**Kick-off memo: 1.5 kW AC servo motor, 130 mm frame**

We supply builders of small CNC lathes and mills. They want a brakeless AC servo motor for feed axes, delivered with a jaw-coupling hub on its shaft. They bolt it on, plug it in and expect no fitting work. Plan for 5,000 a year.

**Duty**
- 1.5 kW: 6 N m at 2,500 r/min, continuous, in 40 °C air on a 400 x 400 x 20 mm aluminium plate. Peak 18 N m.
- Slow feeds must be smooth enough for finishing cuts.
- The coupling's jaws bring 490 N radially, and 200 N axially either way. Bearings last 8,000 h at rated speed with both at full.
- Coolant and chips: IP65 with plugs fitted.

**Fits the customers' machines**
- Flange 130 square, pilot 110 h7 and 7 high, four 9 mm holes on a 145 circle.
- Shaft 22 h6, tip 57 mm in front of the mounting face; hub for the 55 mm three-jaw spider.
- Cables end in plugs for MS3102 receptacles 18-10 (power) and 20-29 (feedback).
- The drive runs on 220 V three-phase and gives 8 A continuous, 24 A peak. It reads 2,500 lines a turn plus U, V and W tracks, at 5 V.

**Limits**
- At most 205 mm behind the mounting face and 125 mm above the shaft's axis, without plugs.
- At most 10 kg with the hub.
- The feedback device must be replaceable without opening the bearings.

**Cost**
Works cost of 170 dollars, tooling apart. Builders compare us on price, and longer versions will follow.

**Means**
We are an ordinary motor maker with machining, presswork, moulding, winding, painting and assembly. Suppliers nearby cast in sand and in dies, forge, extrude, sinter, spin, weld, and make rubber parts, circuit boards, magnets and standard components.

# The design

### What the loads ask

6 N m at 2,500 r/min is 6 x 262 = 1,570 W. The key, the stator's seat and the current path must carry the peak of 18 N m.

The radial load acts at the middle of the jaws, 55 mm in front of the mounting face. With bearing centres 11.5 and 120.5 mm behind it, the front bearing carries 490 x 176 / 109 = 790 N and the rear one 300 N.

### Layout: what sits between flange and sockets

| Choice | Taken | Weighed against it |
|---|---|---|
| Winding | 12 tooth coils, 8 poles | Overlapping coils need some 25 to 30 mm at each end of the stack, against about 14. The body would grow from 183 to about 210 mm, past the limit. |
| Frame | Sawn profile between two cast shields | A cast pot 114 mm deep needs 2 mm of draft a side even at 1°, all to be turned away, and a new die for each longer version. A bare stack leaves 125 sheet joints to seal. |
| Rotor | Magnet tiles on the surface | Buried magnets need no band, but leak flux through the steel bridges that hold them. |
| Feedback | Encoder with its own bearings, behind the rear shield | An open disc and reading head are shorter, but their gap must be set again at each replacement. |

The cost aim settles the frame: fins and bolt channels come free with the profile, and a longer frame needs only another saw length and longer tie bolts.

### Torque from a body without a fan

The rotor is 71.8 mm over its bands and the stack 63 mm long. Rated torque then asks for a gap shear of 6 / (2π x 0.0359² x 0.063) = 12 kPa, within the 10 to 20 kPa usual for servo motors; the heat run must confirm that the frame sheds the heat. The mechanical gap is 37 - 35.9 = 1.1 mm.

The drive fixes the turns. With 35 turns a tooth and four coils in series I estimate 1.06 N m/A and 64 V per 1,000 r/min, so 160 V at rated speed. With 45 turns it would be 206 V, which leaves almost nothing of 220 V to drive current. With 28 turns, hot magnets would push the rated current past 8 A.

Twelve teeth and eight poles cog 24 times a turn, every 15°. Two rings of magnets offset by 7.5° cancel the main part of that. One core serves both rings: its keyway lies 3.75° off a rib, so the second core is simply turned end for end.

### Holding the stack and shedding its heat

The stack is 0.16 mm larger than the 122 mm housing bore. Aluminium outgrows steel by about 0.0014 mm per kelvin at this diameter, so the fit lasts to about 135 °C, or 105 °C in the widest H7 bore. In that bore 0.025 mm of grip is left at 88 °C. On a 3 mm wall this presses at about 0.7 MPa and, with a friction of 0.1, holds some 100 N m against the peak of 18. The same contact carries the heat out. At 170 °C the housing opens by 0.43 mm and slides over the stack. A pin clocks it.

The rear shield's spigot uses the stator's bore and the front one a 120 mm step. Both are bored in one chucking, which keeps the gap even.

Four M8 tie bolts at 10 N m pull about 10 / (0.2 x 0.008) = 6.3 kN each. They only clamp; the spigots take the side load.

### Shaft, bearings and thrust

A 6205 in front sees 445 N of thrust at worst: 200 N forward plus the spring. Its equivalent load is about 0.56 x 805 + 1.71 x 445 = 1,210 N, rotor weight included. With a 14 kN rating it lasts about 10,000 h. A slimmer 6005, rated at about 11 kN, would reach only about 5,000 h.

The front bearing is held both ways. The rear 6204 slides against a wave spring of 245 N, so at the drawn gap 200 N of rearward thrust leaves the front bearing on its shoulder.

Bending peaks near the front bearing, at about 22 MPa. A notch factor of 3 at the circlip's groove makes that 66 MPa, against a bending fatigue strength of over 250 MPa for tempered C45. The 6 x 6 x 25 key has 19 mm of straight flank. At 18 N m it sees 1,640 N on about 2.5 mm of height, or 35 MPa, where some 100 MPa is commonly allowed. Its front end stops inside the hub, clear of the spider.

### Pieces and processes

| Pieces | Material | Process, and what it asks |
|---|---|---|
| Housing | 6063-T6 | Extruded, sawn, bored; constant section |
| Shields | A356 | Gravity die-cast, turned; 2 to 2.5° on cores, 1 mm of stock. The 12 mm flange is too thick for sound pressure casting |
| Encoder cover, pedestal | A380 | Pressure die-cast; side walls near 3 mm |
| Stator sheets | M400-50A, 0.5 mm | Stamped, coated, bonded |
| Slot liners | PPS | Extruded channel, cut to length |
| Wedges, end insulators | PPS-GF40 | Moulded |
| Coils | Copper, 1 mm | Needle-wound on the teeth |
| Connection board | FR4 | Etched, 3 oz tracks on both sides, which aren't in the model yet |
| Shaft, hub | C45 | Turned and milled; shaft seats ground, hub keyway broached |
| Rotor cores | Sintered steel | Pressed with ribs and keyway, bored |
| Balance rings | 6061-T6 | Turned from tube |
| Encoder bracket | Spring steel 301 | Blanked flat |
| Cover and pedestal gaskets | NBR | Die-cut |

At 60,000 slots a year the liner matters to cost. A creased film of 0.25 mm conducts heat better but needs a forming machine; the 0.5 mm channel needs a saw and costs a few kelvin. It stands 3 mm out of the stack at each end for creepage.

Liners, wedges and end insulators keep the live winding off the frame. The winding is estimated at 126 °C and its hottest turns lie 5 to 10 K higher, past the 130 °C or so that polyester and PA6 bear. All three are therefore of PPS, in grades rated for at least 155 °C, which leaves 19 K above the hottest estimate. It is dearer by the kilo, but a motor takes only some 125 g. The heat run still has to prove the winding's temperature.

Bearings, encoder, magnets, seals, sockets and connectors are bought.

### Getting the wires out dry

Each coil ends on two pins, and a ring-shaped board joins them into three phases and a star point. Three short leads rise from a keyed plug through a slot in the housing. They have no slack that could reach the rotor.

The power socket's cups reach 10 mm below its plate, which would put them inside the housing's bore, at the end of the stator. A pedestal lifts them. The earth lead has its own screw on bare housing. Fifteen signal wires run half round the encoder and fold in the cover's turret, so the cover can be laid aside.

A lip seal, two O-rings, four flat gaskets, sealing screws and sealed sockets close the body. The cover and pedestal stop on metal, which squeezes their 1 mm gaskets to 0.8.

### Assembly and service

1. Bond, insulate, wind and wedge the stack; solder the board; varnish.
2. Shrink the housing on; fit pedestal, earth lug and power socket while both ends are open.
3. Build and balance the rotor, fit it to the front shield, and guide both in on a fixture, since the magnets pull sideways.
4. Add spring and rear shield; tighten the tie bolts crosswise.
5. Fit the encoder, trim its phasing in the bracket's slots, close the cover; fit key and hub.

For a new encoder, the cover, plug, central screw and two bracket screws come off. The bracket moves to the new unit, and the phasing is trimmed again.

### Check against the brief

| Target | Verdict |
|---|---|
| 6 N m continuous, 40 °C air | To be tested: winding estimated at 126 °C, housing at 88 °C |
| 18 N m peak; drive 8 A / 24 A | To be tested: about 6 A and 18 A cold, 6.5 A and 20 A with hot magnets |
| Smooth slow feed | To be tested |
| 8,000 h bearing life | Met by calculation: about 10,000 h in front, more behind |
| IP65 | To be tested |
| Flange, shaft, hub, sockets, feedback signals | Met, to the given sizes |
| 205 mm behind the face | Met: 182.8 |
| 125 mm above the axis | Met: 110.3, at the power socket |
| 10 kg | Estimated at 8.6 kg; to be weighed |
| Encoder replaceable | Met; the bearings stay closed |
| 170 dollars | Not costed; quotes and process times must be added up before release. Served by the profile, the single core type, the cut liner and standard bought parts |

Weak spots, all still open:
- Only 1.55 mm of housing stands between each tie-bolt hole and the stator's bore. It yields locally when first shrunk on. Its grip after repeated heating must be worked out; M6 bolts in 6.6 mm holes would leave 2.5 mm.
- The spring falls to the 200 N thrust if its gap grows by 0.3 mm, so the lengths that set that gap need control. Their tolerances, the housing's growth in heat and the spring's own scatter have to be summed; a shim or a stronger spring can make up a shortfall.
- A hot 18 N m peak takes the phase connector to its 20 A rating, and the drive can give 24 A. It needs a stronger type, unless its maker confirms 24 A for short peaks.
- The seal runs on a ground but unhardened track. Against coolant and chips this must be induction-hardened to about 55 HRC before grinding.

design.py (build123d, millimetres) builds the pieces and their assembly, and ends with product, the parts list, where each made piece names the folder of its shop programs. Its other words: bodies: what moves as one, the first standing still; joins: how the copies of a body hold; joints: a tree, each at 0 in the pose drawn; cables: drawn only; order: each copy with the way it comes from, and how far; show: about six seconds of the product at work; yearly: how many are made in a year; spec: the ratings, loads, sizes and flows of such a product; drives: what moves each axis. Part 1 of 2:

FILE: design.py
"""AC servo motor, 130 mm frame: 1.5 kW, 6 N m at 2500 r/min, with a jaw hub on its shaft."""

import math

from build123d import *


# Pieces on the motor's axis are built about Z, which points to the rear, with Y up.
# A size that ends in _AT is a station: the distance behind the mounting face.
FRAME = 130
HALF = FRAME / 2
LEAD_IN = 0.5
DRAFT = 1
CORE_DRAFT = 2.5
COVER_STOCK, SHIELD_STOCK = 0.5, 1  # left on a casting for the cutter
SPIGOT_PLAY = 0.08  # H8 f7
SHEET_GASKET, SQUEEZED_GASKET = 1, 0.8
CLEAR = {3: 3.4, 4: 4.5, 8: 8.4}  # ISO 273 clearance holes

# Front shield: the standard 130 mm servo flange, pilot 110 h7, four holes on PCD 145
FLANGE_T, FLANGE_CORNER = 12, 8
PILOT_D, PILOT_H, PILOT_PLAY = 110, 7, 0.02
RECESS_D, RECESS_DEPTH = 90, 1
MOUNT_PCD, MOUNT_HOLE = 145, 9
SEAL_D, SEAL_W, SEAL_STOP_D = 40, 7, 36
SEAL_AT = RECESS_DEPTH - PILOT_H
SHIELD_WALL, POCKET_R = 4, 3
RIBS, RIB_PCD, RIB_L, RIB_T, RIB_TOP, RIB_ROOT_R = 8, 85, 32, 4, 10, 1.5
SPIGOT_L, SPIGOT_IN_D = 6, 112
CORD, RING_GROOVE_W, RING_GROOVE_DEPTH, RING_LAND = 2, 2.7, 1.55, 1.5  # O-rings
FRONT_BEARING, FRONT_BEARING_AT = (25, 52, 15), 4  # 6205: bore, outside, width
FRONT_HUB_D, FRONT_HUB_END, FRONT_RELIEF_D = 61, 24, 45
BORE_CLIP_T, BORE_CLIP_GROOVE_D, BORE_CLIP_GROOVE_W = 2, 55, 2.15  # DIN 472 for 52
BORE_CLIP_AT = FRONT_BEARING_AT + FRONT_BEARING[2]

# Housing
HOUSING_AT, HOUSING_L = FLANGE_T, 114
NOTCH, BARREL_D = 41, 128
FIN_GAP, FIN_PITCH, FIN_FIRST, FIN_GAPS = 4, 5.6, 26.2, 3
BOSS_GAP, BOSS_GAP_X = 3.2, -25.8
REED_D, REED_PITCH, TOP_REEDS, TOP_REEDS_X, WALL_REEDS, WALL_REEDS_Y, BARREL_REEDS = 1.5, 3, 3, -33, 4, 55.5, 3
EDGE_R = 0.4
TIE_X, TIE_Y, TIE_M, TIE_L = -34, 57.5, 8, 130
STATOR_D, FRONT_BORE, EXTRUDED_BORE = 122, 120, 118
TIE_HOLE, EXTRUDED_TIE_HOLE = 8.5, 7  # drilled true to the bore
LEAD_SLOT_AT, LEAD_SLOT_L, LEAD_SLOT_W = 116, 19, 8
STATOR_PIN_AT, STATOR_PIN_D, STATOR_PIN_L, STATOR_PIN_HOLE = 90, 5, 6, 4.97
EARTH_X, EARTH_AT, EARTH_M, EARTH_L, LUG_T, LUG_L, LUG_TURN, TOOTHED_T = -8.5, 100, 4, 6, 0.8, 12, 10, 0.5

# Rear shield
REAR_AT, REAR_T = HOUSING_AT + HOUSING_L, 8
REAR_WALL, REAR_RIB_TOP = 4, -2
REAR_BEARING, REAR_BEARING_AT = (20, 47, 14), 113.5  # 6204: bore, outside, width
REAR_HUB_D, REAR_HUB_L, REAR_SEAT_PLAY, TAIL_HOLE = 56, 13.5, 0.02, 22
WAVES, WAVE_H, WAVE_FREE, WAVE_BITE, WAVE_T, WAVE_D, WAVE_BORE = 4, 2.5, 4.1, 0.2, 0.6, 46, 39
PRELOAD, THRUST = 245, 200  # newtons: the wave spring keeps the front bearing on its shoulder under the rated thrust
REAR_SEAT_FLOOR = REAR_BEARING_AT + REAR_BEARING[2] + WAVE_H - REAR_AT
COVER_PILOT_D, COVER_PILOT_H, COVER_PILOT_WALL = 64, 4, 4.5
WING_PCD, WING_POST_D, WING_THREAD = 51, 8, 5.5
COVER_BOSS_D, COVER_BOSS_L, COVER_THREAD = 10, 6, 8.5

# Encoder cover
COVER_AT, COVER_L, COVER_D, COVER_EDGE = REAR_AT + REAR_T + SQUEEZED_GASKET, 48, 88, 2
BAND_D, BAND_L = 90, 18
FLUTE_D, FLUTE_PITCH, FLUTES, TOP_FLUTES = 3, 7.2, 12, 10
TURRET_W, TURRET_L, TURRET_TOP = 41, 40, 66.7
COVER_WALL, TURRET_ROOF = 3, 4.5
COVER_STOP = COVER_PILOT_H - SQUEEZED_GASKET
COVER_PCD, COVER_M, COVER_SCREW_L, COVER_SEAT, WELL_D, COLUMN_D = 73, 4, 20, 12, 7.6, 13.5

# Sockets: flange, screw pitch, thread, rim, bore and body of MS3102E shell sizes 18 and 20
POWER_SHELL, POWER_AT = (34.9, 27, 28.6, 26.6, 24, 25.4), 102
FEEDBACK_SHELL, FEEDBACK_AT = (38.1, 29.4, 31.8, 29, 26.5, 28.6), 154.5
SOCKET_T, SOCKET_H, SOCKET_CORNER, INSERT_H, PIN_BOSS_H, SOCKET_M = 3.2, 19, 4, 5, 1, 3
SOCKET_BACK, CUP_L, PIN_COLLAR, SOCKET_PLAY, INSERT_LIP = 6, 4, 0.3, 0.5, 1.5
POWER_PIN_D, POWER_PIN_H, POWER_PIN_PITCH = 2.4, 17, 6.7
SIGNAL_PIN_D, SIGNAL_PIN_H, OUTER_PINS, OUTER_PIN_PCD, INNER_PINS, INNER_PIN_PCD = 1.6, 14, 12, 17.5, 5, 7.5
POWER_SCREW_L, FEEDBACK_SCREW_L = 30, 8

# Pedestal
PEDESTAL_W, PEDESTAL_CORNER, PEDESTAL_BODY_H, PEDESTAL_EDGE, PEDESTAL_H = 43, 6, 18, 2, 21.5
PEDESTAL_NECK_W, NECK_CORNER, SKIRT_W, SKIRT_H, SKIRT_R = 37, 6.5, 1.5, 1.2, 1.2
PEDESTAL_WALL, PEDESTAL_BAY, PEDESTAL_ROOM_D, PEDESTAL_CORE_D = 3, 18, 29, 5.5
PEDESTAL_FOOT_D = 7.5
GROMMET_LIP, GASKET_OPENING, GASKET_CORNER = 0.8, 40, 12
PEDESTAL_Y = HALF + SQUEEZED_GASKET
POWER_Y = PEDESTAL_Y + PEDESTAL_H + SQUEEZED_GASKET
FEEDBACK_Y = TURRET_TOP + SQUEEZED_GASKET

# Plates
PLATE_AT, PLATE_W, PLATE_L, PLATE_T, PLATE_CORNER = 60, 37, 30, 0.5, 1.5
LABEL_W, LABEL_L, LABEL_T = 53, 11, 0.2

# Stator: 12 teeth, 35 turns of 1 mm wire on each, four coils in series a phase: 1.06 N m per A, 64 V at 1000 r/min, 1.16 ohm between lines
STACK_AT, SHEET_T, SHEETS = 34, 0.5, 126
SHRINK_FIT = 0.16  # tight to 135 C, in the widest H7 bore to 105 C; the wall under the reeds bears 115 MPa, and 155 at -20 C
STACK_L = SHEET_T * SHEETS
STATOR_BORE, TEETH, TOOTH_W = 74, 12, 11
SLOT_MOUTH, SLOT_TOP, SLOT_FLOOR, SLOT_R = 3, 38.8, 54.25, 0.75
PIN_NOTCH_W, PIN_NOTCH_DEPTH = 5.3, 2.5
PEG_PCD, PEG_HOLE, PEG_D, PEG_L = 114, 3, 2.6, 3
TOOTH_ANGLE = 360 / TEETH
LINER_T = 0.5
CUFF = 3  # IEC 60664 asks 2.5 of creepage from the wire to the iron
LINER_L = STACK_L + 2 * CUFF
WEDGE_T, WEDGE_W, WEDGE_L, WEB_T, WEB_PLAY = 1, 8.2, LINER_L + 6, 0.9, 0.15
FRAME_T, FRAME_D, FRAME_H = 1.5, 117, 14.5  # end insulator
RIM_IN_D, GUARD_R, GUARD_T, GUARD_H, POST_D, POST_H, SEAT_D, SEAT_TURN = 110, 39, 1.8, 10.5, 3.6, 11.5, 2.8, 6
COPPER_D, WIRE_D = 1, 1.08  # bare, and over the enamel of IEC 60317 grade 2
WIRE_PITCH, FIRST_LANE, TAIL_R = 1.1, 41.4, 1.5
LAYER_TURNS = (11, 9, 9, 6)  # the lay leaves 3.6 between neighbouring coils for a needle of 2.5
TERMINAL_D, TERMINAL_L, TERMINAL_DEPTH, TERMINAL_PRESS, START_TERMINAL, FINISH_TERMINAL = 1.3, 9.5, 3.9, 0.08, 39.1, 56
HOOK_R = (TERMINAL_D + WIRE_D) / 2
BOARD_D, BOARD_BORE, BOARD_T, BOARD_PEG_D, BOARD_PEG_L, BOARD_PEG_HOLE, BOARD_PEG_TURN = 118, 70, 1.6, 1.6, 4.5, 1.8, -6
TERMINAL_HOLE = 1.6
BOARD_AT = STACK_AT + STACK_L + FRAME_H

# Phase header on the board and its plug: three ways at 5 mm pitch, with the mouth under the housing's slot
PHASE_PITCH, PHASE_PLUG_W, PHASE_PLUG_T, PHASE_PLUG_H, PHASE_PLUG_Y = 5, 15, 5, 10, 46.5
PHASE_HEADER_Y, PHASE_HEADER_H, PHASE_HEADER_WALL, PHASE_TAILS_Y, PHASE_TAIL_L = 42, 11.5, 1, (43.5, 51.7, 43.5), 2.2
BLADE_W, BLADE_T, BLADE_L, CONTACT_W = 1.3, 0.7, 5.5, 2.4

# Rotor: 8 poles, two rings of crowned tiles
POLES, STAGGER = 8, 7.5
CORE_D, CORE_SEAT_D, CORE_L, CORE_PRESS = 62, 36, STACK_L / 2, 0.04
CORE_RIB_W, CORE_RIB_H = 1.6, 1.2
TILE_T, TILE_CROWN_R, TILE_GLUE, BAND_T = 4.5, 16, 0.05, 0.4
TILE_CROWN_X = CORE_D / 2 + TILE_T - TILE_CROWN_R
BALANCE_T, BALANCE_PCD, BALANCE_HOLE, BALANCE_HOLES, BALANCE_PRESS = 5, 50, 5, 12, 0.08  # still tight at 130 C
BALANCE_BORE = CORE_SEAT_D + CORE_PRESS - BALANCE_PRESS
CORE_KEY, CORE_KEY_DEPTH, CORE_KEYWAY_TOP = (10, 8, 56), 5, 21.3  # DIN 6885 A

# Shaft: 22 h6 with a DIN 6885 key
TIP_AT, SHAFT_D, SHAFT_PLAY, COLLAR_AT, COLLAR_D = -57, 22, 0.01, -18, 24.95
KEY, KEY_AT, KEY_DEPTH, HUB_KEYWAY_TOP = (6, 6, 25), -34.5, 3.5, 13.8  # the key ends inside the hub, clear of the spider
BEARING_PRESS, SHAFT_FILLET, RELIEF_W, RELIEF_DEPTH = 0.01, 0.8, 2, 0.3  # k5 seats
SHAFT_CLIP_T, SHAFT_CLIP_GROOVE_D, SHAFT_CLIP_GROOVE_W = 1.2, 23.9, 1.3  # DIN 471 for 25
SHAFT_CLIP_AT = FRONT_BEARING_AT - SHAFT_CLIP_GROOVE_W
FRONT_SHOULDER_D, STOP_D, STOP_L, REAR_SHOULDER_D, NECK_D = 31, 39, 3, 26, 14
TAIL_AT, TAIL_D, TAIL_END, TAIL_PLAY = 139, 9, 155, 0.01
TAIL_FLAT, TAIL_FLAT_L = 4, 12  # in line with the cores' key, it clocks the encoder to the magnets
TIP_M, TIP_THREAD, TAIL_M, TAIL_THREAD = 6, 22, 4, 10.5

# Jaw hub
HUB_AT, HUB_D, HUB_L, HUB_TURN = -23.5, 55, 24, -5
JAWS, JAW_L, JAW_ANGLE, JAW_BORE = 3, 15.5, 50, 29
SET_M, SET_L = 6, 12

# Encoder
ENCODER_D, ENCODER_L, ENCODER_HUB_D, ENCODER_SCREW_L = 44, 28, 16, 16
FOOT_PCD, FOOT_D, FOOT_H, ENCODER_FLOOR, BRACKET_SCREW_L = 34, 7, 1.6, 7, 5
BRACKET_AT, BRACKET_T, BRACKET_D, BRACKET_BORE, WING_W, WING_L, WING_SWING = REAR_AT + REAR_T + COVER_PILOT_H, 0.4, 24.5, 18, 11, 7.6, 8
ARM_W, ARM_X, ARM_ROOT_R, BRACE_W, STEM_W = 1, 20, 0.5, 3.5, 3
ENCODER_AT = BRACKET_AT + BRACKET_T
HEADER_R, HEADER_H, PLUG_W, PLUG_T, PLUG_H, PLUG_PITCH, SIGNAL_WIRES = 25.5, 6, 17, 5, 9, 2, 15

# Leads: the earth lead has slack to hold the power socket aside, the signal wires to lay the cover down
LEAD_D, SIGNAL_D, LEAD_R = 2, 1, 6.5
LOOP_R, LOOP_TURN, LOOP_SWEEP, LOOP_FALL = 6.1, -75, 255, 3.5
FOLD_X, FOLD_R = 9, 5.5

ON = (Align.CENTER, Align.CENTER, Align.MIN)
UNDER = (Align.CENTER, Align.CENTER, Align.MAX)
PITCH = {3: 0.5, 4: 0.7, 6: 1, 8: 1.25}


def polar(radius, angle):
    return radius * math.cos(math.radians(angle)), radius * math.sin(math.radians(angle))


def lean(depth, angle=CORE_DRAFT):
    """How far a drafted wall leans over that depth."""
    return depth * math.tan(math.radians(angle))


TIE_POINTS = [(TIE_X, TIE_Y), (-TIE_Y, TIE_X), (-TIE_X, -TIE_Y), (TIE_Y, -TIE_X)]
MOUNT_POINTS = [polar(MOUNT_PCD / 2, 45 + 90 * k) for k in range(4)]
COVER_POINTS = [polar(COVER_PCD / 2, 45 + 90 * k) for k in range(4)]
WING_POINTS = [(WING_PCD / 2, 0), (-WING_PCD / 2, 0)]
FOOT_POINTS = [(0, FOOT_PCD / 2), (0, -FOOT_PCD / 2)]
PEG_POINTS = [polar(PEG_PCD / 2, 30 + 120 * k) for k in range(3)]
BOARD_PEG_POINTS = [polar(START_TERMINAL, BOARD_PEG_TURN + 30 + 120 * k) for k in range(3)]
PHASE_TAILS = [((1 - k) * PHASE_PITCH, y) for k, y in enumerate(PHASE_TAILS_Y)]
EARTH_POINT = (EARTH_X, POWER_AT - EARTH_AT)
POWER_PINS = [(x * POWER_PIN_PITCH / 2, y * POWER_PIN_PITCH / 2) for x, y in ((1, 1), (1, -1), (-1, 1), (-1, -1))]
SIGNAL_PINS = [polar(OUTER_PIN_PCD / 2, k * 360 / OUTER_PINS) for k in range(OUTER_PINS)] + [polar(INNER_PIN_PCD / 2, 180 + k * 360 / INNER_PINS) for k in range(INNER_PINS)]


def screw_points(shell):
    return [(x * shell[1] / 2, y * shell[1] / 2) for x, y in ((1, 1), (-1, 1), (-1, -1), (1, -1))]


def section(points, plane=Plane.XZ):
    """Half a section to revolve about Z, from corners (radius, z) or (radius, z, fillet)."""
    with BuildSketch() as sketch:
        Polygon(*[p[:2] for p in points], align=None)
        for p in points:
            if len(p) > 2:
                fillet(sketch.vertices().sort_by_distance((*p[:2], 0))[0], p[2])
    return plane * sketch.sketch


def spigot_outline(bore, root, way):
    """A shield's spigot with its O-ring groove, from its root outward."""
    r = (bore - SPIGOT_PLAY) / 2
    floor = bore / 2 - RING_GROOVE_DEPTH
    steps = [(r, 0), (r, RING_LAND), (floor, RING_LAND), (floor, RING_LAND + RING_GROOVE_W), (r, RING_LAND + RING_GROOVE_W), (r, SPIGOT_L - LEAD_IN), (r - LEAD_IN, SPIGOT_L)]
    return [(x, root + way * z) for x, z in steps]


def pilot_depth(m, thread):
    """A blind hole is drilled three pitches deeper than its thread."""
    return thread + 3 * PITCH[m]


def blind_thread(m, thread, mouth=0.0):
    """A tapped hole down from Z = 0, with its pilot hole and a countersunk mouth."""
    pilot, bottom = (m - PITCH[m]) / 2, -pilot_depth(m, thread)
    top = [(m / 2 + mouth, 0), (m / 2, -mouth)] if mouth else [(m / 2, 0)]
    with BuildPart() as hole:
        revolve(section([(0, 0), *top, (m / 2, -thread), (pilot, -thread), (pilot, bottom), (0, bottom)]), Axis.Z)
    return hole.part


# ---------------------------------------------------------------- frame

def notched_square():
    """The outline of housing and rear shield: the corners are cut back for the mounting bolts."""
    with BuildSketch() as sketch:
        Rectangle(FRAME, 2 * NOTCH)
        Rectangle(2 * NOTCH, FRAME)
        Circle(BARREL_D / 2)
    return sketch.sketch


def housing_profile(bore):
    """The extrusion: each side has a flat strip, cooling fins at one edge and a reeded bolt channel at the other."""
    gaps = [(FIN_FIRST + k * FIN_PITCH, FIN_GAP) for k in range(FIN_GAPS)] + [(BOSS_GAP_X, BOSS_GAP)]
    reed_angle = math.degrees(REED_PITCH / (BARREL_D / 2))
    with BuildSketch() as side:
        for x, width in gaps:
            root = math.sqrt(((BARREL_D + width) / 2) ** 2 - x ** 2)
            with Locations((x, HALF)):
                SlotCenterToCenter(2 * (HALF - root), width, rotation=90)
        with Locations((TOP_REEDS_X, HALF)), GridLocations(REED_PITCH, 0, TOP_REEDS, 1):
            Circle(REED_D / 2)
        with Locations((-NOTCH, WALL_REEDS_Y)), GridLocations(0, REED_PITCH, 1, WALL_REEDS):
            Circle(REED_D / 2)
        with PolarLocations(BARREL_D / 2, BARREL_REEDS, 45 - reed_angle * (BARREL_REEDS - 1) / 2, BARREL_REEDS * reed_angle):
            Circle(REED_D / 2)
    with BuildSketch() as profile:
        add(notched_square())
        with PolarLocations(0, 4):
            add(side.sketch, mode=Mode.SUBTRACT)
        fillet(profile.vertices(), EDGE_R)
        with Locations(*TIE_POINTS):
            Circle(EXTRUDED_TIE_HOLE / 2, mode=Mode.SUBTRACT)
        Circle(bore / 2, mode=Mode.SUBTRACT)
    return profile.sketch


def housing_bore():
    """The bore from the rear to the front; the stator stops on its step."""
    step = STACK_AT - HOUSING_AT
    rear, front = STATOR_D / 2, FRONT_BORE / 2
    return [(rear + lean(1.5, 20), HOUSING_L), (rear, HOUSING_L - 1.5), (rear, step), (front, step), (front, 1.5), (front + lean(1.5, 20), 0)]


def make_housing():
    top = Plane((0, HALF, -HOUSING_AT), x_dir=(1, 0, 0), z_dir=(0, 1, 0))
    depth = HALF - FRONT_BORE / 2 + 4
    with BuildPart() as part:
        extrude(housing_profile(EXTRUDED_BORE), HOUSING_L)
        revolve(section([(0, HOUSING_L), *housing_bore(), (0, 0)]), Axis.Z, mode=Mode.SUBTRACT)
        with Locations(*TIE_POINTS):
            Hole(TIE_HOLE / 2)
        with BuildSketch(top):  # under the pedestal
            with Locations((0, -LEAD_SLOT_AT)):
                SlotOverall(LEAD_SLOT_L, LEAD_SLOT_W)
            with Locations((0, -POWER_AT)), Locations(*screw_points(POWER_SHELL)):
                Circle(SOCKET_M / 2)
            with Locations((EARTH_X, -EARTH_AT)):
                Circle(EARTH_M / 2)
            with Locations((0, -STATOR_PIN_AT)):
                Circle(STATOR_PIN_HOLE / 2)
        extrude(amount=-depth, mode=Mode.SUBTRACT)
    return part.part


def rib_roots(pocket, crest):
    """The edges where the ribs just cut from a pocket meet its floor and walls."""
    return [edge for edge in pocket.edges(Select.NEW) if edge.geom_type != GeomType.LINE or abs(edge.center().Z - crest) > 0.1]


def front_shield_casting():
    stock = SHIELD_STOCK
    nose, back = -PILOT_H - stock, FLANGE_T + stock
    spigot, hub, floor = back + SPIGOT_L, FRONT_HUB_END + stock, SEAL_AT + SHIELD_WALL
    pilot, rim, ledge = PILOT_D / 2 + stock, FRONT_BORE / 2 + stock, PILOT_D / 2 - SHIELD_WALL - 1
    seat, neck, seal = FRONT_BEARING[1] / 2 - stock, SEAL_STOP_D / 2 - stock, SEAL_D / 2 - stock
    seat_floor, seal_floor = FRONT_BEARING_AT + stock, SEAL_AT + SEAL_W - stock
    with BuildPart() as part:
        with BuildSketch(Plane.XY.offset(-stock)) as flange:
            Rectangle(FRAME, FRAME)
            chamfer(flange.vertices(), FLANGE_CORNER)
            fillet(flange.vertices(), 1.5)
        extrude(amount=FLANGE_T + 2 * stock, taper=DRAFT)
        revolve(section([(0, nose), (pilot, nose), (pilot + lean(PILOT_H), -stock), (0, -stock)]), Axis.Z)
        revolve(section([(0, back), (rim + lean(SPIGOT_L), back), (rim, spigot), (FRONT_HUB_D / 2 + 2, spigot), (FRONT_HUB_D / 2 + 2, hub), (0, hub)]), Axis.Z)
        with BuildPart(mode=Mode.SUBTRACT) as pocket:  # cored from behind, between ribs
            revolve(section([(FRONT_HUB_D / 2, hub), (FRONT_HUB_D / 2 + lean(hub - floor), floor, POCKET_R), (ledge - lean(SHIELD_WALL - floor), floor, POCKET_R), (ledge, SHIELD_WALL, 2),
                             (SPIGOT_IN_D / 2 - lean(spigot - SHIELD_WALL), SHIELD_WALL, POCKET_R), (SPIGOT_IN_D / 2, spigot), (SPIGOT_IN_D / 2, hub)]), Axis.Z)
            with BuildSketch(Plane.XY.offset(floor)):
                with PolarLocations(RIB_PCD / 2, RIBS, 180 / RIBS):
                    Rectangle(RIB_L, RIB_T + 2 * lean(RIB_TOP - floor))
            extrude(amount=RIB_TOP - floor, taper=CORE_DRAFT, mode=Mode.SUBTRACT)
            fillet(rib_roots(pocket, RIB_TOP), RIB_ROOT_R)
        revolve(section([(0, hub), (seat, hub), (seat - lean(hub - seat_floor, 2), seat_floor, 2), (neck, seat_floor), (neck - lean(seat_floor - seal_floor), seal_floor), (seal - lean(SEAL_W), seal_floor, 1),
                         (seal, SEAL_AT - stock), (RECESS_D / 2 - 2 * stock, SEAL_AT - stock), (RECESS_D / 2 - stock, nose), (0, nose)]), Axis.Z, mode=Mode.SUBTRACT)
    return part.part


def front_face_outline():
    """The turned front of the shield, from the seal's stop outward."""
    pilot, seal = (PILOT_D - PILOT_PLAY) / 2, SEAL_D / 2
    return [(SEAL_STOP_D / 2, SEAL_AT + SEAL_W), (seal, SEAL_AT + SEAL_W), (seal, SEAL_AT + LEAD_IN), (seal + LEAD_IN, SEAL_AT), (RECESS_D / 2 - RECESS_DEPTH, SEAL_AT), (RECESS_D / 2, -PILOT_H),
            (pilot - LEAD_IN, -PILOT_H), (pilot, LEAD_IN - PILOT_H), (pilot, 0)]


def front_seat_outline():
    """The front bearing's seat, from its mouth inward; the shoulder touches the outer ring only."""
    r = FRONT_BEARING[1] / 2
    return [(r + LEAD_IN, FRONT_HUB_END), (r, FRONT_HUB_END - LEAD_IN), (r, FRONT_BEARING_AT), (FRONT_RELIEF_D / 2, FRONT_BEARING_AT), (FRONT_RELIEF_D / 2 - LEAD_IN, FRONT_BEARING_AT - LEAD_IN),
            (SEAL_STOP_D / 2, FRONT_BEARING_AT - LEAD_IN), (SEAL_STOP_D / 2, SEAL_AT + SEAL_W)]


def make_front_shield():
    far = FRONT_HUB_END + 2
    with BuildPart() as part:
        add(front_shield_casting())
        revolve(section([(0, SEAL_AT + SEAL_W), *front_face_outline(), (FRAME, 0), (FRAME, -far), (0, -far)]), Axis.Z, mode=Mode.SUBTRACT)
        revolve(section([(FRAME, FLANGE_T), *spigot_outline(FRONT_BORE, FLANGE_T, 1), (FRONT_HUB_D / 2 + 5, FLANGE_T + SPIGOT_L), (FRONT_HUB_D / 2 + 5, FRONT_HUB_END),
                         *front_seat_outline(), (0, SEAL_AT + SEAL_W), (0, far), (FRAME, far)]), Axis.Z, mode=Mode.SUBTRACT)
        with Locations((0, 0, BORE_CLIP_AT)):
            Cylinder(BORE_CLIP_GROOVE_D / 2, BORE_CLIP_GROOVE_W, align=ON, mode=Mode.SUBTRACT)
        with Locations(*MOUNT_POINTS):
            Hole(MOUNT_HOLE / 2)
        with Locations(*TIE_POINTS):
            Hole(TIE_M / 2)
    return part.part


def rear_shield_casting():
    stock = SHIELD_STOCK
    back, floor = REAR_T + stock, REAR_T - REAR_WALL
    spigot, hub, top = -SPIGOT_L - stock, -REAR_HUB_L - stock, back + COVER_PILOT_H
    rim, pilot, inner = STATOR_D / 2 + stock, COVER_PILOT_D / 2 + stock, COVER_PILOT_D / 2 - COVER_PILOT_WALL
    seat, seat_floor = REAR_BEARING[1] / 2 - stock, REAR_SEAT_FLOOR - stock
    with BuildPart() as part:
        with BuildSketch(Plane.XY.offset(-stock)) as plate:
            add(notched_square())
            fillet(plate.vertices(), 1)
        extrude(amount=REAR_T + 2 * stock, taper=DRAFT)
        revolve(section([(0, -stock), (rim + lean(SPIGOT_L), -stock), (rim, spigot), (REAR_HUB_D / 2 + 2, spigot), (REAR_HUB_D / 2 + 2, hub), (0, hub)]), Axis.Z)
        with BuildPart(mode=Mode.SUBTRACT) as pocket:  # cored from inside, round the ribs and the bosses for the cover's screws
            revolve(section([(REAR_HUB_D / 2, hub), (REAR_HUB_D / 2 + lean(floor - hub), floor, POCKET_R), (SPIGOT_IN_D / 2 - lean(floor - spigot), floor, POCKET_R), (SPIGOT_IN_D / 2, spigot), (SPIGOT_IN_D / 2, hub)]), Axis.Z)
            with BuildSketch(Plane.XY.offset(floor)):
                with PolarLocations(RIB_PCD / 2, len(COVER_POINTS), 45):
                    Rectangle(RIB_L, RIB_T + 2 * lean(floor))
            extrude(amount=REAR_RIB_TOP - floor, taper=CORE_DRAFT, mode=Mode.SUBTRACT)
            fillet(rib_roots(pocket, REAR_RIB_TOP), RIB_ROOT_R)
            with Locations((0, 0, floor)), Locations(*COVER_POINTS):
                Cone(COVER_BOSS_D / 2, COVER_BOSS_D / 2 + lean(floor + COVER_BOSS_L), floor + COVER_BOSS_L, align=UNDER, mode=Mode.SUBTRACT)
        revolve(section([(0, back), (pilot + lean(COVER_PILOT_H), back), (pilot, top), (0, top)]), Axis.Z)
        with BuildPart(mode=Mode.SUBTRACT):  # inside the cover's pilot stand two posts for the encoder's bracket
            revolve(section([(0, REAR_T), (inner - lean(top - REAR_T), REAR_T, 2), (inner, top), (0, top)]), Axis.Z)
            with Locations((0, 0, REAR_T)), Locations(*WING_POINTS):
                Cone(WING_POST_D / 2 + lean(top - REAR_T), WING_POST_D / 2, top - REAR_T, align=ON, mode=Mode.SUBTRACT)
        revolve(section([(0, hub), (seat, hub), (seat - lean(seat_floor - hub, 2), seat_floor, 2), (TAIL_HOLE / 2, seat_floor), (TAIL_HOLE / 2 - lean(REAR_T - seat_floor), REAR_T), (0, REAR_T)]), Axis.Z, mode=Mode.SUBTRACT)
    return part.part


def rear_seat_outline():
    """The rear bearing's seat, from its mouth inward: a sliding fit."""
    r = (REAR_BEARING[1] + REAR_SEAT_PLAY) / 2
    return [(r + LEAD_IN, -REAR_HUB_L), (r, LEAD_IN - REAR_HUB_L), (r, REAR_SEAT_FLOOR), (TAIL_HOLE / 2 - 1, REAR_SEAT_FLOOR)]


def cover_pilot_outline():
    r, top = COVER_PILOT_D / 2 - 0.1, REAR_T + COVER_PILOT_H
    return [(r - LEAD_IN, top), (r, top - LEAD_IN), (r, REAR_T)]


def make_rear_shield():
    far = REAR_HUB_L + 2
    with BuildPart() as part:
        add(rear_shield_casting())
        revolve(section([(FRAME, 0), *spigot_outline(STATOR_D, 0, -1), (SPIGOT_IN_D / 2 - 2, -SPIGOT_L), (SPIGOT_IN_D / 2 - 2, -REAR_HUB_L),
                         *rear_seat_outline(), (0, REAR_SEAT_FLOOR), (0, -far), (FRAME, -far)]), Axis.Z, mode=Mode.SUBTRACT)
        revolve(section([(0, REAR_T + COVER_PILOT_H), *cover_pilot_outline(), (FRAME, REAR_T), (FRAME, far), (0, far)]), Axis.Z, mode=Mode.SUBTRACT)
        with Locations(*TIE_POINTS):
            Hole(CLEAR[TIE_M] / 2)
        with Locations((0, 0, REAR_T)), Locations(*COVER_POINTS):
            add(blind_thread(COVER_M, COVER_THREAD), mode=Mode.SUBTRACT)
        with Locations((0, 0, REAR_T + COVER_PILOT_H)), Locations(*WING_POINTS):
            add(blind_thread(SOCKET_M, WING_THREAD), mode=Mode.SUBTRACT)
    return part.part


def cover_casting():
    length = COVER_L + COVER_STOCK
    mouth = Plane.XY.offset(-COVER_STOCK)
    with BuildPart() as part:
        revolve(section([(0, -COVER_STOCK), (COVER_D / 2, -COVER_STOCK), (COVER_D / 2 - lean(length, DRAFT), COVER_L, COVER_EDGE), (0, COVER_L)]), Axis.Z)
        with BuildPart(mode=Mode.SUBTRACT):  # cooling flutes between the screws' wells; on top, all but the outer two begin behind the turret
            for side, count in ((0, FLUTES), (90, TOP_FLUTES), (180, FLUTES), (270, FLUTES)):
                for k in range(count):
                    start = TURRET_L if side == 90 and 0 < k < count - 1 else BAND_L
                    with PolarLocations(COVER_D / 2 + 0.5 - lean(start - BAND_L, DRAFT), 1, side + FLUTE_PITCH * (k - (count - 1) / 2)), Locations(Location((0, 0, start - 1), (0, -DRAFT, 0))):
                        Cone(FLUTE_D / 2, FLUTE_D / 2 + lean(COVER_L, DRAFT) / 2, COVER_L, align=ON)
        revolve(section([(0, -COVER_STOCK), (BAND_D / 2, -COVER_STOCK), (BAND_D / 2 - lean(BAND_L, 1.5), BAND_L, 0.5), (0, BAND_L)]), Axis.Z)
        with BuildSketch(mouth) as turret:
            Rectangle(TURRET_W + 1, TURRET_TOP + COVER_STOCK + lean(TURRET_L, DRAFT), align=(Align.CENTER, Align.MIN))
            fillet(turret.vertices(), 1.5)
        extrude(amount=TURRET_L + COVER_STOCK, taper=DRAFT)
        with BuildPart(mode=Mode.SUBTRACT):
            revolve(section([(0, -COVER_STOCK), (COVER_D / 2 - COVER_WALL - 0.5, -COVER_STOCK), (COVER_D / 2 - COVER_WALL - 0.5 - lean(length - COVER_WALL, 1.5), COVER_L - COVER_WALL, 1.5), (0, COVER_L - COVER_WALL)]), Axis.Z)
            with BuildSketch(mouth) as room:
                Rectangle(TURRET_W - 2 * COVER_WALL + 1, TURRET_TOP - TURRET_ROOF, align=(Align.CENTER, Align.MIN))
                fillet(room.vertices(), 2)
            extrude(amount=TURRET_L + COVER_STOCK - COVER_WALL, taper=1.5)
            with Locations((0, 0, -COVER_STOCK)), Locations(*COVER_POINTS):
                Cone(COLUMN_D / 2, COLUMN_D / 2 + lean(length, 1.5), length, align=ON, mode=Mode.SUBTRACT)
        with Locations((0, 0, COVER_SEAT)), Locations(*COVER_POINTS):  # wells for the screws
            Cone(WELL_D / 2, WELL_D / 2 + lean(COVER_L - COVER_SEAT, DRAFT), COVER_L - COVER_SEAT, align=ON, mode=Mode.SUBTRACT)
        with Locations((0, 0, -COVER_STOCK)), Locations(*COVER_POINTS):
            Cone(COVER_M / 2, COVER_M / 2 - lean(COVER_SEAT - 2), COVER_SEAT - 2, align=ON, mode=Mode.SUBTRACT)
    return part.part


def make_cover():
    top = Plane((0, TURRET_TOP, FEEDBACK_AT - COVER_AT), x_dir=(1, 0, 0), z_dir=(0, 1, 0))
    with BuildPart() as part:
        add(cover_casting())
        split(bisect_by=Plane.XY)
        split(bisect_by=top, keep=Keep.BOTTOM)
        Cylinder(COVER_PILOT_D / 2, COVER_STOP, align=ON, mode=Mode.SUBTRACT)  # the columns stop on the pilot and so set the gasket's squeeze
        with Locations((0, 0, COVER_SEAT)), Locations(*COVER_POINTS):
            Hole(CLEAR[COVER_M] / 2, COVER_SEAT)
        with BuildSketch(top):
            Circle((FEEDBACK_SHELL[5] + SOCKET_PLAY) / 2)
            with Locations(*screw_points(FEEDBACK_SHELL)):
                Circle(SOCKET_M / 2)
        extrude(amount=-(TURRET_ROOF + 2), mode=Mode.SUBTRACT)
    return part.part


def make_cover_gasket():
    with BuildPart() as part:
        with BuildSketch() as outline:
            Circle(BAND_D / 2)
            Rectangle(TURRET_W + 1, HALF - 0.2, align=(Align.CENTER, Align.MIN))
            fillet(outline.vertices(), 1.5)
        extrude(amount=SHEET_GASKET)
        with BuildSketch() as opening:
            Circle(COVER_D / 2 - COVER_WALL)
            Rectangle(TURRET_W - 2 * COVER_WALL, HALF - COVER_WALL - 0.5, align=(Align.CENTER, Align.MIN))
            with Locations(*COVER_POINTS):
                Circle(COLUMN_D / 2 - 0.5, mode=Mode.SUBTRACT)
            Circle(COVER_PILOT_D / 2 + 0.2)
            fillet(opening.vertices(), 1)
            with Locations(*COVER_POINTS):
                Circle(CLEAR[COVER_M] / 2)
        extrude(amount=SHEET_GASKET, mode=Mode.SUBTRACT)
    return part.part


def pedestal_outline(grow=0.0):
    with BuildSketch() as sketch:
        Rectangle(PEDESTAL_W, PEDESTAL_W)
        chamfer(sketch.vertices(), PEDESTAL_CORNER)
        fillet(sketch.vertices(), PEDESTAL_EDGE + 1)
        if grow:
            offset(amount=grow)
    return sketch.sketch


def pedestal_room():
    """Room for the leads between the four screw columns."""
    inside = PEDESTAL_W - 2 * PEDESTAL_WALL - 0.2
    with BuildSketch() as sketch:
        Rectangle(inside, PEDESTAL_BAY)
        Rectangle(PEDESTAL_BAY, inside)
        Circle(PEDESTAL_ROOM_D / 2)
        fillet(sketch.vertices(), 1.5)
    return sketch.sketch


def pedestal_casting():
    neck = PEDESTAL_H - PEDESTAL_BODY_H
    roof = PEDESTAL_BODY_H - PEDESTAL_WALL
    hole = (POWER_SHELL[5] + SOCKET_PLAY) / 2
    with BuildPart() as part:
        extrude(pedestal_outline(), PEDESTAL_BODY_H, taper=DRAFT)
        fillet(part.edges().group_by(Axis.Z)[-1], PEDESTAL_EDGE)
        extrude(pedestal_outline(SKIRT_W), SKIRT_H, taper=CORE_DRAFT)
        fillet(part.faces().filter_by(Plane.XY).sort_by(Axis.Z)[1].inner_wires()[0].edges(), SKIRT_R)
        with BuildSketch(Plane.XY.offset(PEDESTAL_BODY_H)):
            RectangleRounded(PEDESTAL_NECK_W, PEDESTAL_NECK_W, NECK_CORNER)
        extrude(amount=neck, taper=CORE_DRAFT)
        with BuildPart(mode=Mode.SUBTRACT) as room:
            extrude(pedestal_room(), roof, taper=CORE_DRAFT)
            fillet(room.edges().group_by(Axis.Z)[-1], 0.6)
        with Locations((0, 0, -SQUEEZED_GASKET)), Locations(*screw_points(POWER_SHELL)):  # four feet stand on the housing and so set the gasket's squeeze
            Cone(PEDESTAL_FOOT_D / 2, PEDESTAL_FOOT_D / 2 + lean(SQUEEZED_GASKET), SQUEEZED_GASKET, align=ON)
            Cone(PEDESTAL_CORE_D / 2, PEDESTAL_CORE_D / 2 - lean(roof + SQUEEZED_GASKET), roof + SQUEEZED_GASKET, align=ON, mode=Mode.SUBTRACT)
        with Locations((0, 0, roof)):
            Cone(hole + lean(PEDESTAL_H - roof), hole, PEDESTAL_H - roof, align=ON, mode=Mode.SUBTRACT)
    return part.part


def make_pedestal():
    with BuildPart() as part:
        add(pedestal_casting())
        with Locations(*screw_points(POWER_SHELL)):
            Hole(CLEAR[SOCKET_M] / 2)
    return part.part


def make_pedestal_gasket():
    """A narrow frame round the pedestal's feet. Its tongue overhangs the housing's slot and keeps the phase leads off the edge."""
    slot = POWER_AT - LEAD_SLOT_AT
    with BuildPart() as part:
        extrude(pedestal_outline(SKIRT_W), SHEET_GASKET)
        with BuildSketch():
            RectangleRounded(GASKET_OPENING, GASKET_OPENING, GASKET_CORNER)
            with Locations((0, slot + LEAD_SLOT_W / 2 + PEDESTAL_WALL)):
                Rectangle(LEAD_SLOT_L, PEDESTAL_W, align=(Align.CENTER, Align.MAX), mode=Mode.SUBTRACT)
            with Locations((0, slot)):
                RectangleRounded(LEAD_SLOT_L - 4 * GROMMET_LIP, LEAD_SLOT_W - 2 * GROMMET_LIP, 1.5)
        extrude(amount=SHEET_GASKET, mode=Mode.SUBTRACT)
    return part.part


def make_rating_plate():
    with BuildPart() as part:
        with BuildSketch():
            RectangleRounded(PLATE_W, PLATE_L, PLATE_CORNER)
        extrude(amount=PLATE_T)
    return part.part


def make_strip_label():
    with BuildPart() as part:
        with BuildSketch():
            RectangleRounded(LABEL_W, LABEL_L, PLATE_CORNER)
        extrude(amount=LABEL_T)
    return part.part


# ---------------------------------------------------------------- stator

def slot_half_width(depth):
    """Half a slot's width at that distance from the axis, between parallel-sided teeth."""
    half = math.radians(TOOTH_ANGLE / 2)
    return depth * math.tan(half) - TOOTH_W / 2 / math.cos(half)


def slot_outline():
    """One slot along X, with its mouth into the bore."""
    side = [(STATOR_BORE / 2 - 2, SLOT_MOUTH / 2), (SLOT_TOP, SLOT_MOUTH / 2), (SLOT_TOP, slot_half_width(SLOT_TOP), SLOT_R), (SLOT_FLOOR, slot_half_width(SLOT_FLOOR), SLOT_R)]
    return section([(x, -y, *r) for x, y, *r in side] + side[::-1], Plane.XY)


def make_lamination():
    with BuildPart() as part:
        with BuildSketch():
            Circle((STATOR_D + SHRINK_FIT) / 2)
            Circle(STATOR_BORE / 2, mode=Mode.SUBTRACT)
            with PolarLocations(0, TEETH, TOOTH_ANGLE / 2):
                add(slot_outline(), mode=Mode.SUBTRACT)
            with Locations((0, STATOR_D / 2)):  # the notches form a groove along the stack, which runs on the housing's pin
                RectangleRounded(PIN_NOTCH_W, 2 * PIN_NOTCH_DEPTH, 0.5, mode=Mode.SUBTRACT)
            with Locations(*PEG_POINTS):
                Circle(PEG_HOLE / 2, mode=Mode.SUBTRACT)
        extrude(amount=SHEET_T)
    return part.part


def liner_corners():
    """The liner's back, from one lip round the slot to the other."""
    side = [(SLOT_TOP, SLOT_MOUTH / 2), (SLOT_TOP, slot_half_width(SLOT_TOP)), (SLOT_FLOOR, slot_half_width(SLOT_FLOOR))]
    return [(x, -y) for x, y in side] + side[::-1]


def liner_profile():
    """A channel of one even wall, with a lip under each tooth tip."""
    with BuildSketch() as profile:
        with BuildLine():
            FilletPolyline(*liner_corners(), radius=SLOT_R)
            offset(amount=LINER_T, side=Side.LEFT)
        make_face()
    return profile.sketch


def make_slot_liner():
    """It lines one slot and stands out of the stack as a cuff at each end."""
    with BuildPart() as part:
        extrude(liner_profile(), LINER_L, dir=(0, 0, 1))
    return part.part


def make_slot_wedge():
    """A T: its flange laps the liner's lips, and its web stands in the needle's lane and parts the slot's two phases."""
    height = SLOT_FLOOR - SLOT_TOP - 2 * LINER_T - WEB_PLAY
    with BuildPart() as part:
        with BuildSketch() as flange:
            Rectangle(WEDGE_W, WEDGE_L)
            chamfer(flange.vertices(), 2)
        extrude(amount=WEDGE_T)
        with BuildSketch(Plane.XY.offset(height)):
            RectangleRounded(WEB_T, WEDGE_L - 2, WEB_T / 3)
        extrude(amount=WEDGE_T - height, taper=-0.6)
    return part.part


def coil_legs():
    """Where each straight leg of a coil lies (along the tooth, across it), in the order of winding.
    The wire changes its lane at the rear of the stack, and its layer at the front."""
    legs, lane, across = [], FIRST_LANE - WIRE_PITCH, TOOTH_W / 2 + LINER_T + WIRE_D / 2
    for layer, turns in enumerate(LAYER_TURNS):
        for turn in range(1, turns + 1):
            lane += WIRE_PITCH * (-1) ** layer
            legs.append((lane, across))
            across += WIRE_PITCH * (turn == turns and layer < len(LAYER_TURNS) - 1)
            legs.append((lane, -across))
    return legs


LEG_L = LINER_L - 2 * LINER_T
TERMINALS = [(START_TERMINAL, 0), (FINISH_TERMINAL, coil_legs()[-1][1] + HOOK_R)]


def make_end_insulator():
    """Covers one end of the stack: a hollow crown on each tooth carries the coil between a guard and the rim, and two posts take its terminal pins."""
    crown, rim, guard = TOOTH_W / 2, RIM_IN_D / 2, GUARD_R + GUARD_T / 2
    slim = lean(FRAME_H, 0.6)
    with BuildPart() as tooth:
        with BuildSketch(Plane.YZ.offset(guard)):
            with Locations((0, CUFF)):
                Circle(crown)
                Rectangle(TOOTH_W, crown, align=(Align.CENTER, Align.MAX), mode=Mode.SUBTRACT)
                Rectangle(TOOTH_W, CUFF - FRAME_T, align=(Align.CENTER, Align.MAX))
        extrude(amount=rim + 0.5 - guard)
        with BuildSketch(Plane.XY.offset(FRAME_T)):
            with Locations((guard, 0)):
                Rectangle(GUARD_T, TOOTH_W - 0.2)
        extrude(amount=GUARD_H - FRAME_T, taper=0.6)
        with Locations((0, 0, FRAME_T)), Locations(TERMINALS[0]):
            Cone(POST_D / 2, POST_D / 2 - slim, POST_H - FRAME_T, align=ON)
    with BuildPart() as part:
        with BuildSketch():
            Circle(FRAME_D / 2)
            Circle(STATOR_BORE / 2 + 0.2, mode=Mode.SUBTRACT)
            with PolarLocations(0, TEETH, TOOTH_ANGLE / 2):
                add(slot_outline(), mode=Mode.SUBTRACT)
        extrude(amount=FRAME_T)
        revolve(section([(rim, FRAME_T), (rim + GUARD_T, FRAME_T), (rim + GUARD_T - slim, GUARD_H), (rim + slim, GUARD_H)]), Axis.Z)
        with PolarLocations(0, TEETH):
            add(tooth.part)
        with Locations((0, 0, FRAME_T)), PolarLocations(0, TEETH), Locations(TERMINALS[1]):
            Cone(POST_D / 2, POST_D / 2 - slim, POST_H - FRAME_T, align=ON)
        with Locations((0, 0, FRAME_T)), Locations(*BOARD_PEG_POINTS):  # seats for the board
            Cone(SEAT_D / 2, SEAT_D / 2 - slim, FRAME_H - FRAME_T, align=ON)
        with Locations((0, 0, FRAME_T)), PolarLocations(rim + GUARD_T - 0.4, TEETH, SEAT_TURN):
            Cone(SEAT_D / 2, SEAT_D / 2 - slim, FRAME_H - FRAME_T, align=ON)
        with BuildSketch():
            with PolarLocations((GUARD_R + GUARD_T + rim) / 2, TEETH):
                Rectangle(rim - GUARD_R - GUARD_T + 1, TOOTH_W - 2 * FRAME_T)
        extrude(amount=CUFF + crown - 2, taper=16, mode=Mode.SUBTRACT)
        with Locations((0, 0, POST_H)), PolarLocations(0, TEETH), Locations(*TERMINALS):
            Hole((TERMINAL_D - TERMINAL_PRESS) / 2, TERMINAL_DEPTH)
        with Locations(*PEG_POINTS):
            Cone(PEG_D / 2 - 0.1, PEG_D / 2, PEG_L, align=UNDER)
        with Locations((0, 0, FRAME_H)), Locations(*BOARD_PEG_POINTS):  # tapered pegs find the board before the pins do
            Cone(BOARD_PEG_D / 2, BOARD_PEG_D / 2 - 0.3, BOARD_PEG_L, align=ON)
    return part.part


def coil_path():
    """From a hook round the inner terminal pin, turn by turn round a tooth that lies along X, to a hook round the outer pin."""
    legs, top, end = coil_legs(), STACK_L / 2 + POST_H + WIRE_D / 2, LEG_L / 2
    first, last = Vector(*legs[0], top), Vector(*legs[-1], top)
    inner, outer = [Vector(*point, top) for point in TERMINALS]
    reach = first - inner
    off_inner = inner + (reach.normalized() * HOOK_R).rotate(Axis.Z, -math.degrees(math.acos(HOOK_R / reach.length)))
    on_outer = outer - Vector(0, HOOK_R)
    with BuildLine() as wire:
        TangentArc(2 * inner - off_inner, off_inner, tangent=off_inner - first)
        FilletPolyline(off_inner, first, (*legs[0], -end), radius=TAIL_R)
        for k, (leg, following) in enumerate(zip(legs, legs[1:])):
            z = end if k % 2 else -end
            if k:
                Line((*leg, -z), (*leg, z))
            TangentArc((*leg, z), (*following, z), tangent=(0, 0, z))
        FilletPolyline((*legs[-1], -end), last, on_outer, radius=TAIL_R)
        TangentArc(on_outer, 2 * outer - on_outer, tangent=(1, 0, 0))
    return wire.wire()


def make_coil():
    path = coil_path()
    with BuildPart() as part:
        with BuildSketch(Plane(path @ 0, z_dir=path % 0)):
            Circle(WIRE_D / 2)
        sweep(path=path)
    return part.part


def terminal_points(coil):
    """The pins for the start and the finish of that coil."""
    return [polar(math.hypot(x, y), coil * TOOTH_ANGLE + math.degrees(math.atan2(y, x))) for x, y in TERMINALS]


TERMINAL_POINTS = [point for coil in range(TEETH) for point in terminal_points(coil)]


def make_connection_board():
    with BuildPart() as part:
        with BuildSketch():
            Circle(BOARD_D / 2)
            Circle(BOARD_BORE / 2, mode=Mode.SUBTRACT)
            with Locations(*TERMINAL_POINTS, *PHASE_TAILS):
                Circle(TERMINAL_HOLE / 2, mode=Mode.SUBTRACT)
            with Locations(*BOARD_PEG_POINTS):
                Circle(BOARD_PEG_HOLE / 2, mode=Mode.SUBTRACT)
        extrude(amount=BOARD_T)
    return part.part


# ---------------------------------------------------------------- rotor

def shaft_steps():
    """The shaft from its tip to its tail: diameter, the station where it ends, and whether it is ground."""
    stop = STACK_AT - BALANCE_T
    return [(SHAFT_D - SHAFT_PLAY, COLLAR_AT, True), (COLLAR_D, SHAFT_CLIP_AT, True), (FRONT_BEARING[0] + BEARING_PRESS, BORE_CLIP_AT, True),
            (FRONT_SHOULDER_D, stop - STOP_L, False), (STOP_D, stop, False), (CORE_SEAT_D + CORE_PRESS, STACK_AT + STACK_L + BALANCE_T + 1, True), (REAR_SHOULDER_D, REAR_BEARING_AT, False),
            (REAR_BEARING[0] + BEARING_PRESS, REAR_BEARING_AT + REAR_BEARING[2] + 1, True), (NECK_D, TAIL_AT, False), (TAIL_D - TAIL_PLAY, TAIL_END, True)]


def shaft_grooves():
    """The circlip's groove, then a relief at the shoulder of each ground seat: diameter, from, to."""
    relieved = [(FRONT_BEARING[0], BORE_CLIP_AT - RELIEF_W), (CORE_SEAT_D, STACK_AT - BALANCE_T), (REAR_BEARING[0], REAR_BEARING_AT), (TAIL_D, TAIL_AT)]
    return [(SHAFT_CLIP_GROOVE_D, SHAFT_CLIP_AT, FRONT_BEARING_AT), *[(d - 2 * RELIEF_DEPTH, start, start + RELIEF_W) for d, start in relieved]]


def stepped_outline(steps, start):
    """Corners of a stepped shaft: each outer edge has a lead-in, each root a fillet."""
    radius = steps[0][0] / 2
    points = [(radius - LEAD_IN, start), (radius, start + LEAD_IN)]
    for (d, end, _), (following, *_) in zip(steps, steps[1:]):
        r, then = d / 2, following / 2
        if abs(then - r) < LEAD_IN:
            points += [(r, end), (then, end)]
        elif then > r:
            points += [(r, end, SHAFT_FILLET), (then - LEAD_IN, end), (then, end + LEAD_IN)]
        else:
            points += [(r, end - LEAD_IN), (r - LEAD_IN, end), (then, end, SHAFT_FILLET)]
    radius, end = steps[-1][0] / 2, steps[-1][1]
    return points + [(radius, end - LEAD_IN), (radius - LEAD_IN, end)]

def make_shaft():
    with BuildPart() as part:
        revolve(section([(0, TIP_AT), *stepped_outline(shaft_steps(), TIP_AT), (0, TAIL_END)]), Axis.Z)
        for d, start, end in shaft_grooves():
            revolve(section([(d / 2, start), (STOP_D, start), (STOP_D, end), (d / 2, end)]), Axis.Z, mode=Mode.SUBTRACT)
        for (width, height, length), floor, middle in ((KEY, SHAFT_D / 2 - KEY_DEPTH, KEY_AT), (CORE_KEY, CORE_SEAT_D / 2 - CORE_KEY_DEPTH, STACK_AT + CORE_L)):  # keyways
            with BuildSketch(Plane.XZ.offset(floor)):
                with Locations((0, middle)):
                    SlotOverall(length, width, rotation=90)
            extrude(amount=height, mode=Mode.SUBTRACT)
        with Locations((0, -TAIL_FLAT, TAIL_END)):
            Box(TAIL_D, TAIL_D, TAIL_FLAT_L, align=(Align.CENTER, Align.MAX, Align.MAX), mode=Mode.SUBTRACT)
        with Locations(Location((0, 0, TIP_AT), (180, 0, 0))):  # the mouths of the end threads serve as centres
            add(blind_thread(TIP_M, TIP_THREAD, LEAD_IN), mode=Mode.SUBTRACT)
        with Locations((0, 0, TAIL_END)):
            add(blind_thread(TAIL_M, TAIL_THREAD, LEAD_IN), mode=Mode.SUBTRACT)
    return part.part


def core_outline(bore):
    """The keyway lies half the stagger off a rib, so that a core turned end for end is staggered."""
    with BuildSketch() as sketch:
        Circle(CORE_D / 2)
        with PolarLocations(CORE_D / 2, POLES, STAGGER / 2):
            RectangleRounded(2 * CORE_RIB_H, CORE_RIB_W, 0.3)
        Circle(bore / 2, mode=Mode.SUBTRACT)
        RectangleRounded(CORE_KEY[0] + 0.05, CORE_KEYWAY_TOP, 0.3, align=(Align.CENTER, Align.MAX), mode=Mode.SUBTRACT)
    return sketch.sketch


def ring_bore(bore, length):
    """A bore with a lead-in at each end."""
    r = bore / 2
    return [(r + LEAD_IN, length), (r, length - LEAD_IN), (r, LEAD_IN), (r + LEAD_IN, 0)]


def make_rotor_core():
    with BuildPart() as part:
        extrude(core_outline(CORE_SEAT_D - 1), CORE_L)
        revolve(section([(0, CORE_L), *ring_bore(CORE_SEAT_D, CORE_L), (0, 0)]), Axis.Z, mode=Mode.SUBTRACT)
    return part.part


def make_magnet_tile():
    edge = CORE_RIB_W / 2 + TILE_GLUE
    with BuildPart() as part:
        with BuildSketch():
            with Locations((TILE_CROWN_X, 0)):
                Circle(TILE_CROWN_R)
            Circle(CORE_D / 2, mode=Mode.SUBTRACT)
            with Locations(*[Location((0, 0), way * 180 / POLES) * Location((0, way * (CORE_D / 2 - edge))) for way in (1, -1)]):
                Rectangle(2 * CORE_D, CORE_D, mode=Mode.SUBTRACT)
        extrude(amount=CORE_L - 2 * TILE_GLUE)
    return part.part


def make_magnet_band():  # glass tape, taut from crown to crown
    with BuildPart() as part:
        for grow, mode in ((BAND_T, Mode.ADD), (0, Mode.SUBTRACT)):
            with BuildSketch():
                RegularPolygon(TILE_CROWN_X, POLES)
                offset(amount=TILE_CROWN_R + grow)
            extrude(amount=CORE_L - 1, mode=mode)
    return part.part


def make_balance_ring():
    r = CORE_D / 2
    with BuildPart() as part:
        revolve(section([*ring_bore(BALANCE_BORE, BALANCE_T), (r - LEAD_IN, 0), (r, LEAD_IN), (r, BALANCE_T - LEAD_IN), (r - LEAD_IN, BALANCE_T)]), Axis.Z)
        with PolarLocations(BALANCE_PCD / 2, BALANCE_HOLES):
            Hole(BALANCE_HOLE / 2)
    return part.part


def make_jaw_hub():
    """Z points from the hub's back to the tips of its jaws."""
    r, top = HUB_D / 2, HUB_L + JAW_L
    gap = 360 / JAWS - JAW_ANGLE
    with BuildPart() as part:
        revolve(section([*ring_bore(SHAFT_D, HUB_L), (r - LEAD_IN, 0), (r, LEAD_IN), (r, top - LEAD_IN), (r - LEAD_IN, top), (JAW_BORE / 2, top), (JAW_BORE / 2, HUB_L)]), Axis.Z)
        with BuildSketch(Plane.XY.offset(HUB_L)):
            with PolarLocations(0, JAWS, 90):
                Polygon((0, 0), polar(HUB_D, -gap / 2), polar(HUB_D, gap / 2), align=None)
        extrude(amount=JAW_L, mode=Mode.SUBTRACT)
        with BuildSketch():  # keyway and set screw
            Rectangle(KEY[0], HUB_KEYWAY_TOP, align=(Align.CENTER, Align.MAX))
        extrude(amount=HUB_L, mode=Mode.SUBTRACT)
        with BuildSketch(Plane.XZ):
            with Locations((0, HUB_L / 2)):
                Circle(SET_M / 2)
        extrude(amount=r, mode=Mode.SUBTRACT)
    return part.part


def make_encoder_bracket():
    """A flat spring that holds the encoder against turning and lets it follow the shaft.
    The feet hang on slender arms along X, the wings on slender arms along Y; a braced ring ties the four corners. The slots trim the phasing."""
    width, height = 2 * ARM_X, FOOT_PCD
    with BuildPart() as part:
        with BuildSketch() as outline:
            Rectangle(width + ARM_W, height + ARM_W)
            with BuildSketch(mode=Mode.SUBTRACT):
                Rectangle(width - ARM_W, height - ARM_W)
                for way in (1, -1):
                    Rectangle(2 * width, BRACE_W, rotation=way * math.degrees(math.atan2(height, width)), mode=Mode.SUBTRACT)
            Circle(BRACKET_D / 2)
            with Locations(*FOOT_POINTS):
                Circle(FOOT_D / 2)
            with PolarLocations(WING_PCD / 2, len(WING_POINTS)):
                Rectangle(WING_L, WING_W)
                Rectangle(WING_PCD / 2 - ARM_X, STEM_W, align=(Align.MAX, Align.CENTER))
            fillet(outline.vertices(), ARM_ROOT_R)
            Circle(BRACKET_BORE / 2, mode=Mode.SUBTRACT)
            with Locations(*FOOT_POINTS):
                Circle(CLEAR[SOCKET_M] / 2, mode=Mode.SUBTRACT)
            with Locations(*WING_POINTS):
                SlotCenterToCenter(math.radians(WING_SWING) * WING_PCD / 2, CLEAR[SOCKET_M], rotation=90, mode=Mode.SUBTRACT)
        extrude(amount=BRACKET_T)
    return part.part


# ---------------------------------------------------------------- bought parts

def shank(m, length):
    tip = min(0.12 * m, 0.6)
    return [(0, -length), (m / 2 - tip, -length), (m / 2, tip - length), (m / 2, 0)]


def make_cap_screw(m, length):
    head, key = {4: (7, 3), 8: (13, 6)}[m]
    with BuildPart() as part:
        revolve(section([*shank(m, length), (head / 2, 0), (head / 2, 0.9 * m), (head / 2 - 0.1 * m, m), (0, m)]), Axis.Z)
        with BuildSketch(Plane.XY.offset(m)):
            RegularPolygon(key / 2, 6, major_radius=False)
        extrude(amount=-0.55 * m, mode=Mode.SUBTRACT)
    return part.part


def make_pan_screw(m, length):
    head, height = {3: (5.6, 2.4), 4: (8, 3.1)}[m]
    with BuildPart() as part:
        revolve(section([*shank(m, length), (head / 2, 0), (head / 2, height, 0.55 * height), (0, height)]), Axis.Z)
        with BuildSketch(Plane.XY.offset(height)):
            Rectangle(m, m / 4)
            Rectangle(m / 4, m)
        extrude(amount=-0.6 * height, mode=Mode.SUBTRACT)
    return part.part


def make_set_screw():
    with BuildPart() as part:
        revolve(section([*shank(SET_M, SET_L), (0, 0)]), Axis.Z)
        with BuildSketch():
            RegularPolygon(SET_M / 4, 6, major_radius=False)
        extrude(amount=-SET_M / 2, mode=Mode.SUBTRACT)
    return part.part


def make_earth_washer():
    with BuildPart() as part:
        with BuildSketch():
            Circle(4)
            Circle(2.15, mode=Mode.SUBTRACT)
            with PolarLocations(4, 8):
                Rectangle(2, 0.8, mode=Mode.SUBTRACT)
        extrude(amount=TOOTHED_T)
    return part.part


def make_earth_lug():
    with BuildPart() as part:
        with BuildSketch():
            Circle(4)
            Rectangle(LUG_L, 4, align=(Align.MIN, Align.CENTER))
            Circle(2.15, mode=Mode.SUBTRACT)
        extrude(amount=LUG_T)
        with BuildSketch(Plane.YZ.offset(LUG_L)):
            with Locations((0, 2)):
                Circle(1.9)
                Circle(1.15, mode=Mode.SUBTRACT)
        extrude(amount=-4.5)
    return part.part


def make_stator_pin():
    with BuildPart() as part:
        Cylinder(STATOR_PIN_D / 2, STATOR_PIN_L, align=ON)
        chamfer(part.edges().filter_by(GeomType.CIRCLE), 0.4)
    return part.part


def make_key(width, height, length):
    with BuildPart() as part:
        with BuildSketch():
            SlotOverall(length, width, rotation=90)
        extrude(amount=height)
        chamfer(part.edges().filter_by(Plane.XY), 0.4)
    return part.part


def make_inner_ring(bore, outside, width):
    r, land = bore / 2, (bore + 0.32 * (outside - bore)) / 2
    with BuildPart() as part:
        revolve(section([(r, 0, 1), (land, 0), (land, width), (r, width, 1)]), Axis.Z)
        with Locations((0, 0, width / 2)):
            Torus((bore + outside) / 4, width / 4 + 0.05, mode=Mode.SUBTRACT)
    return part.part
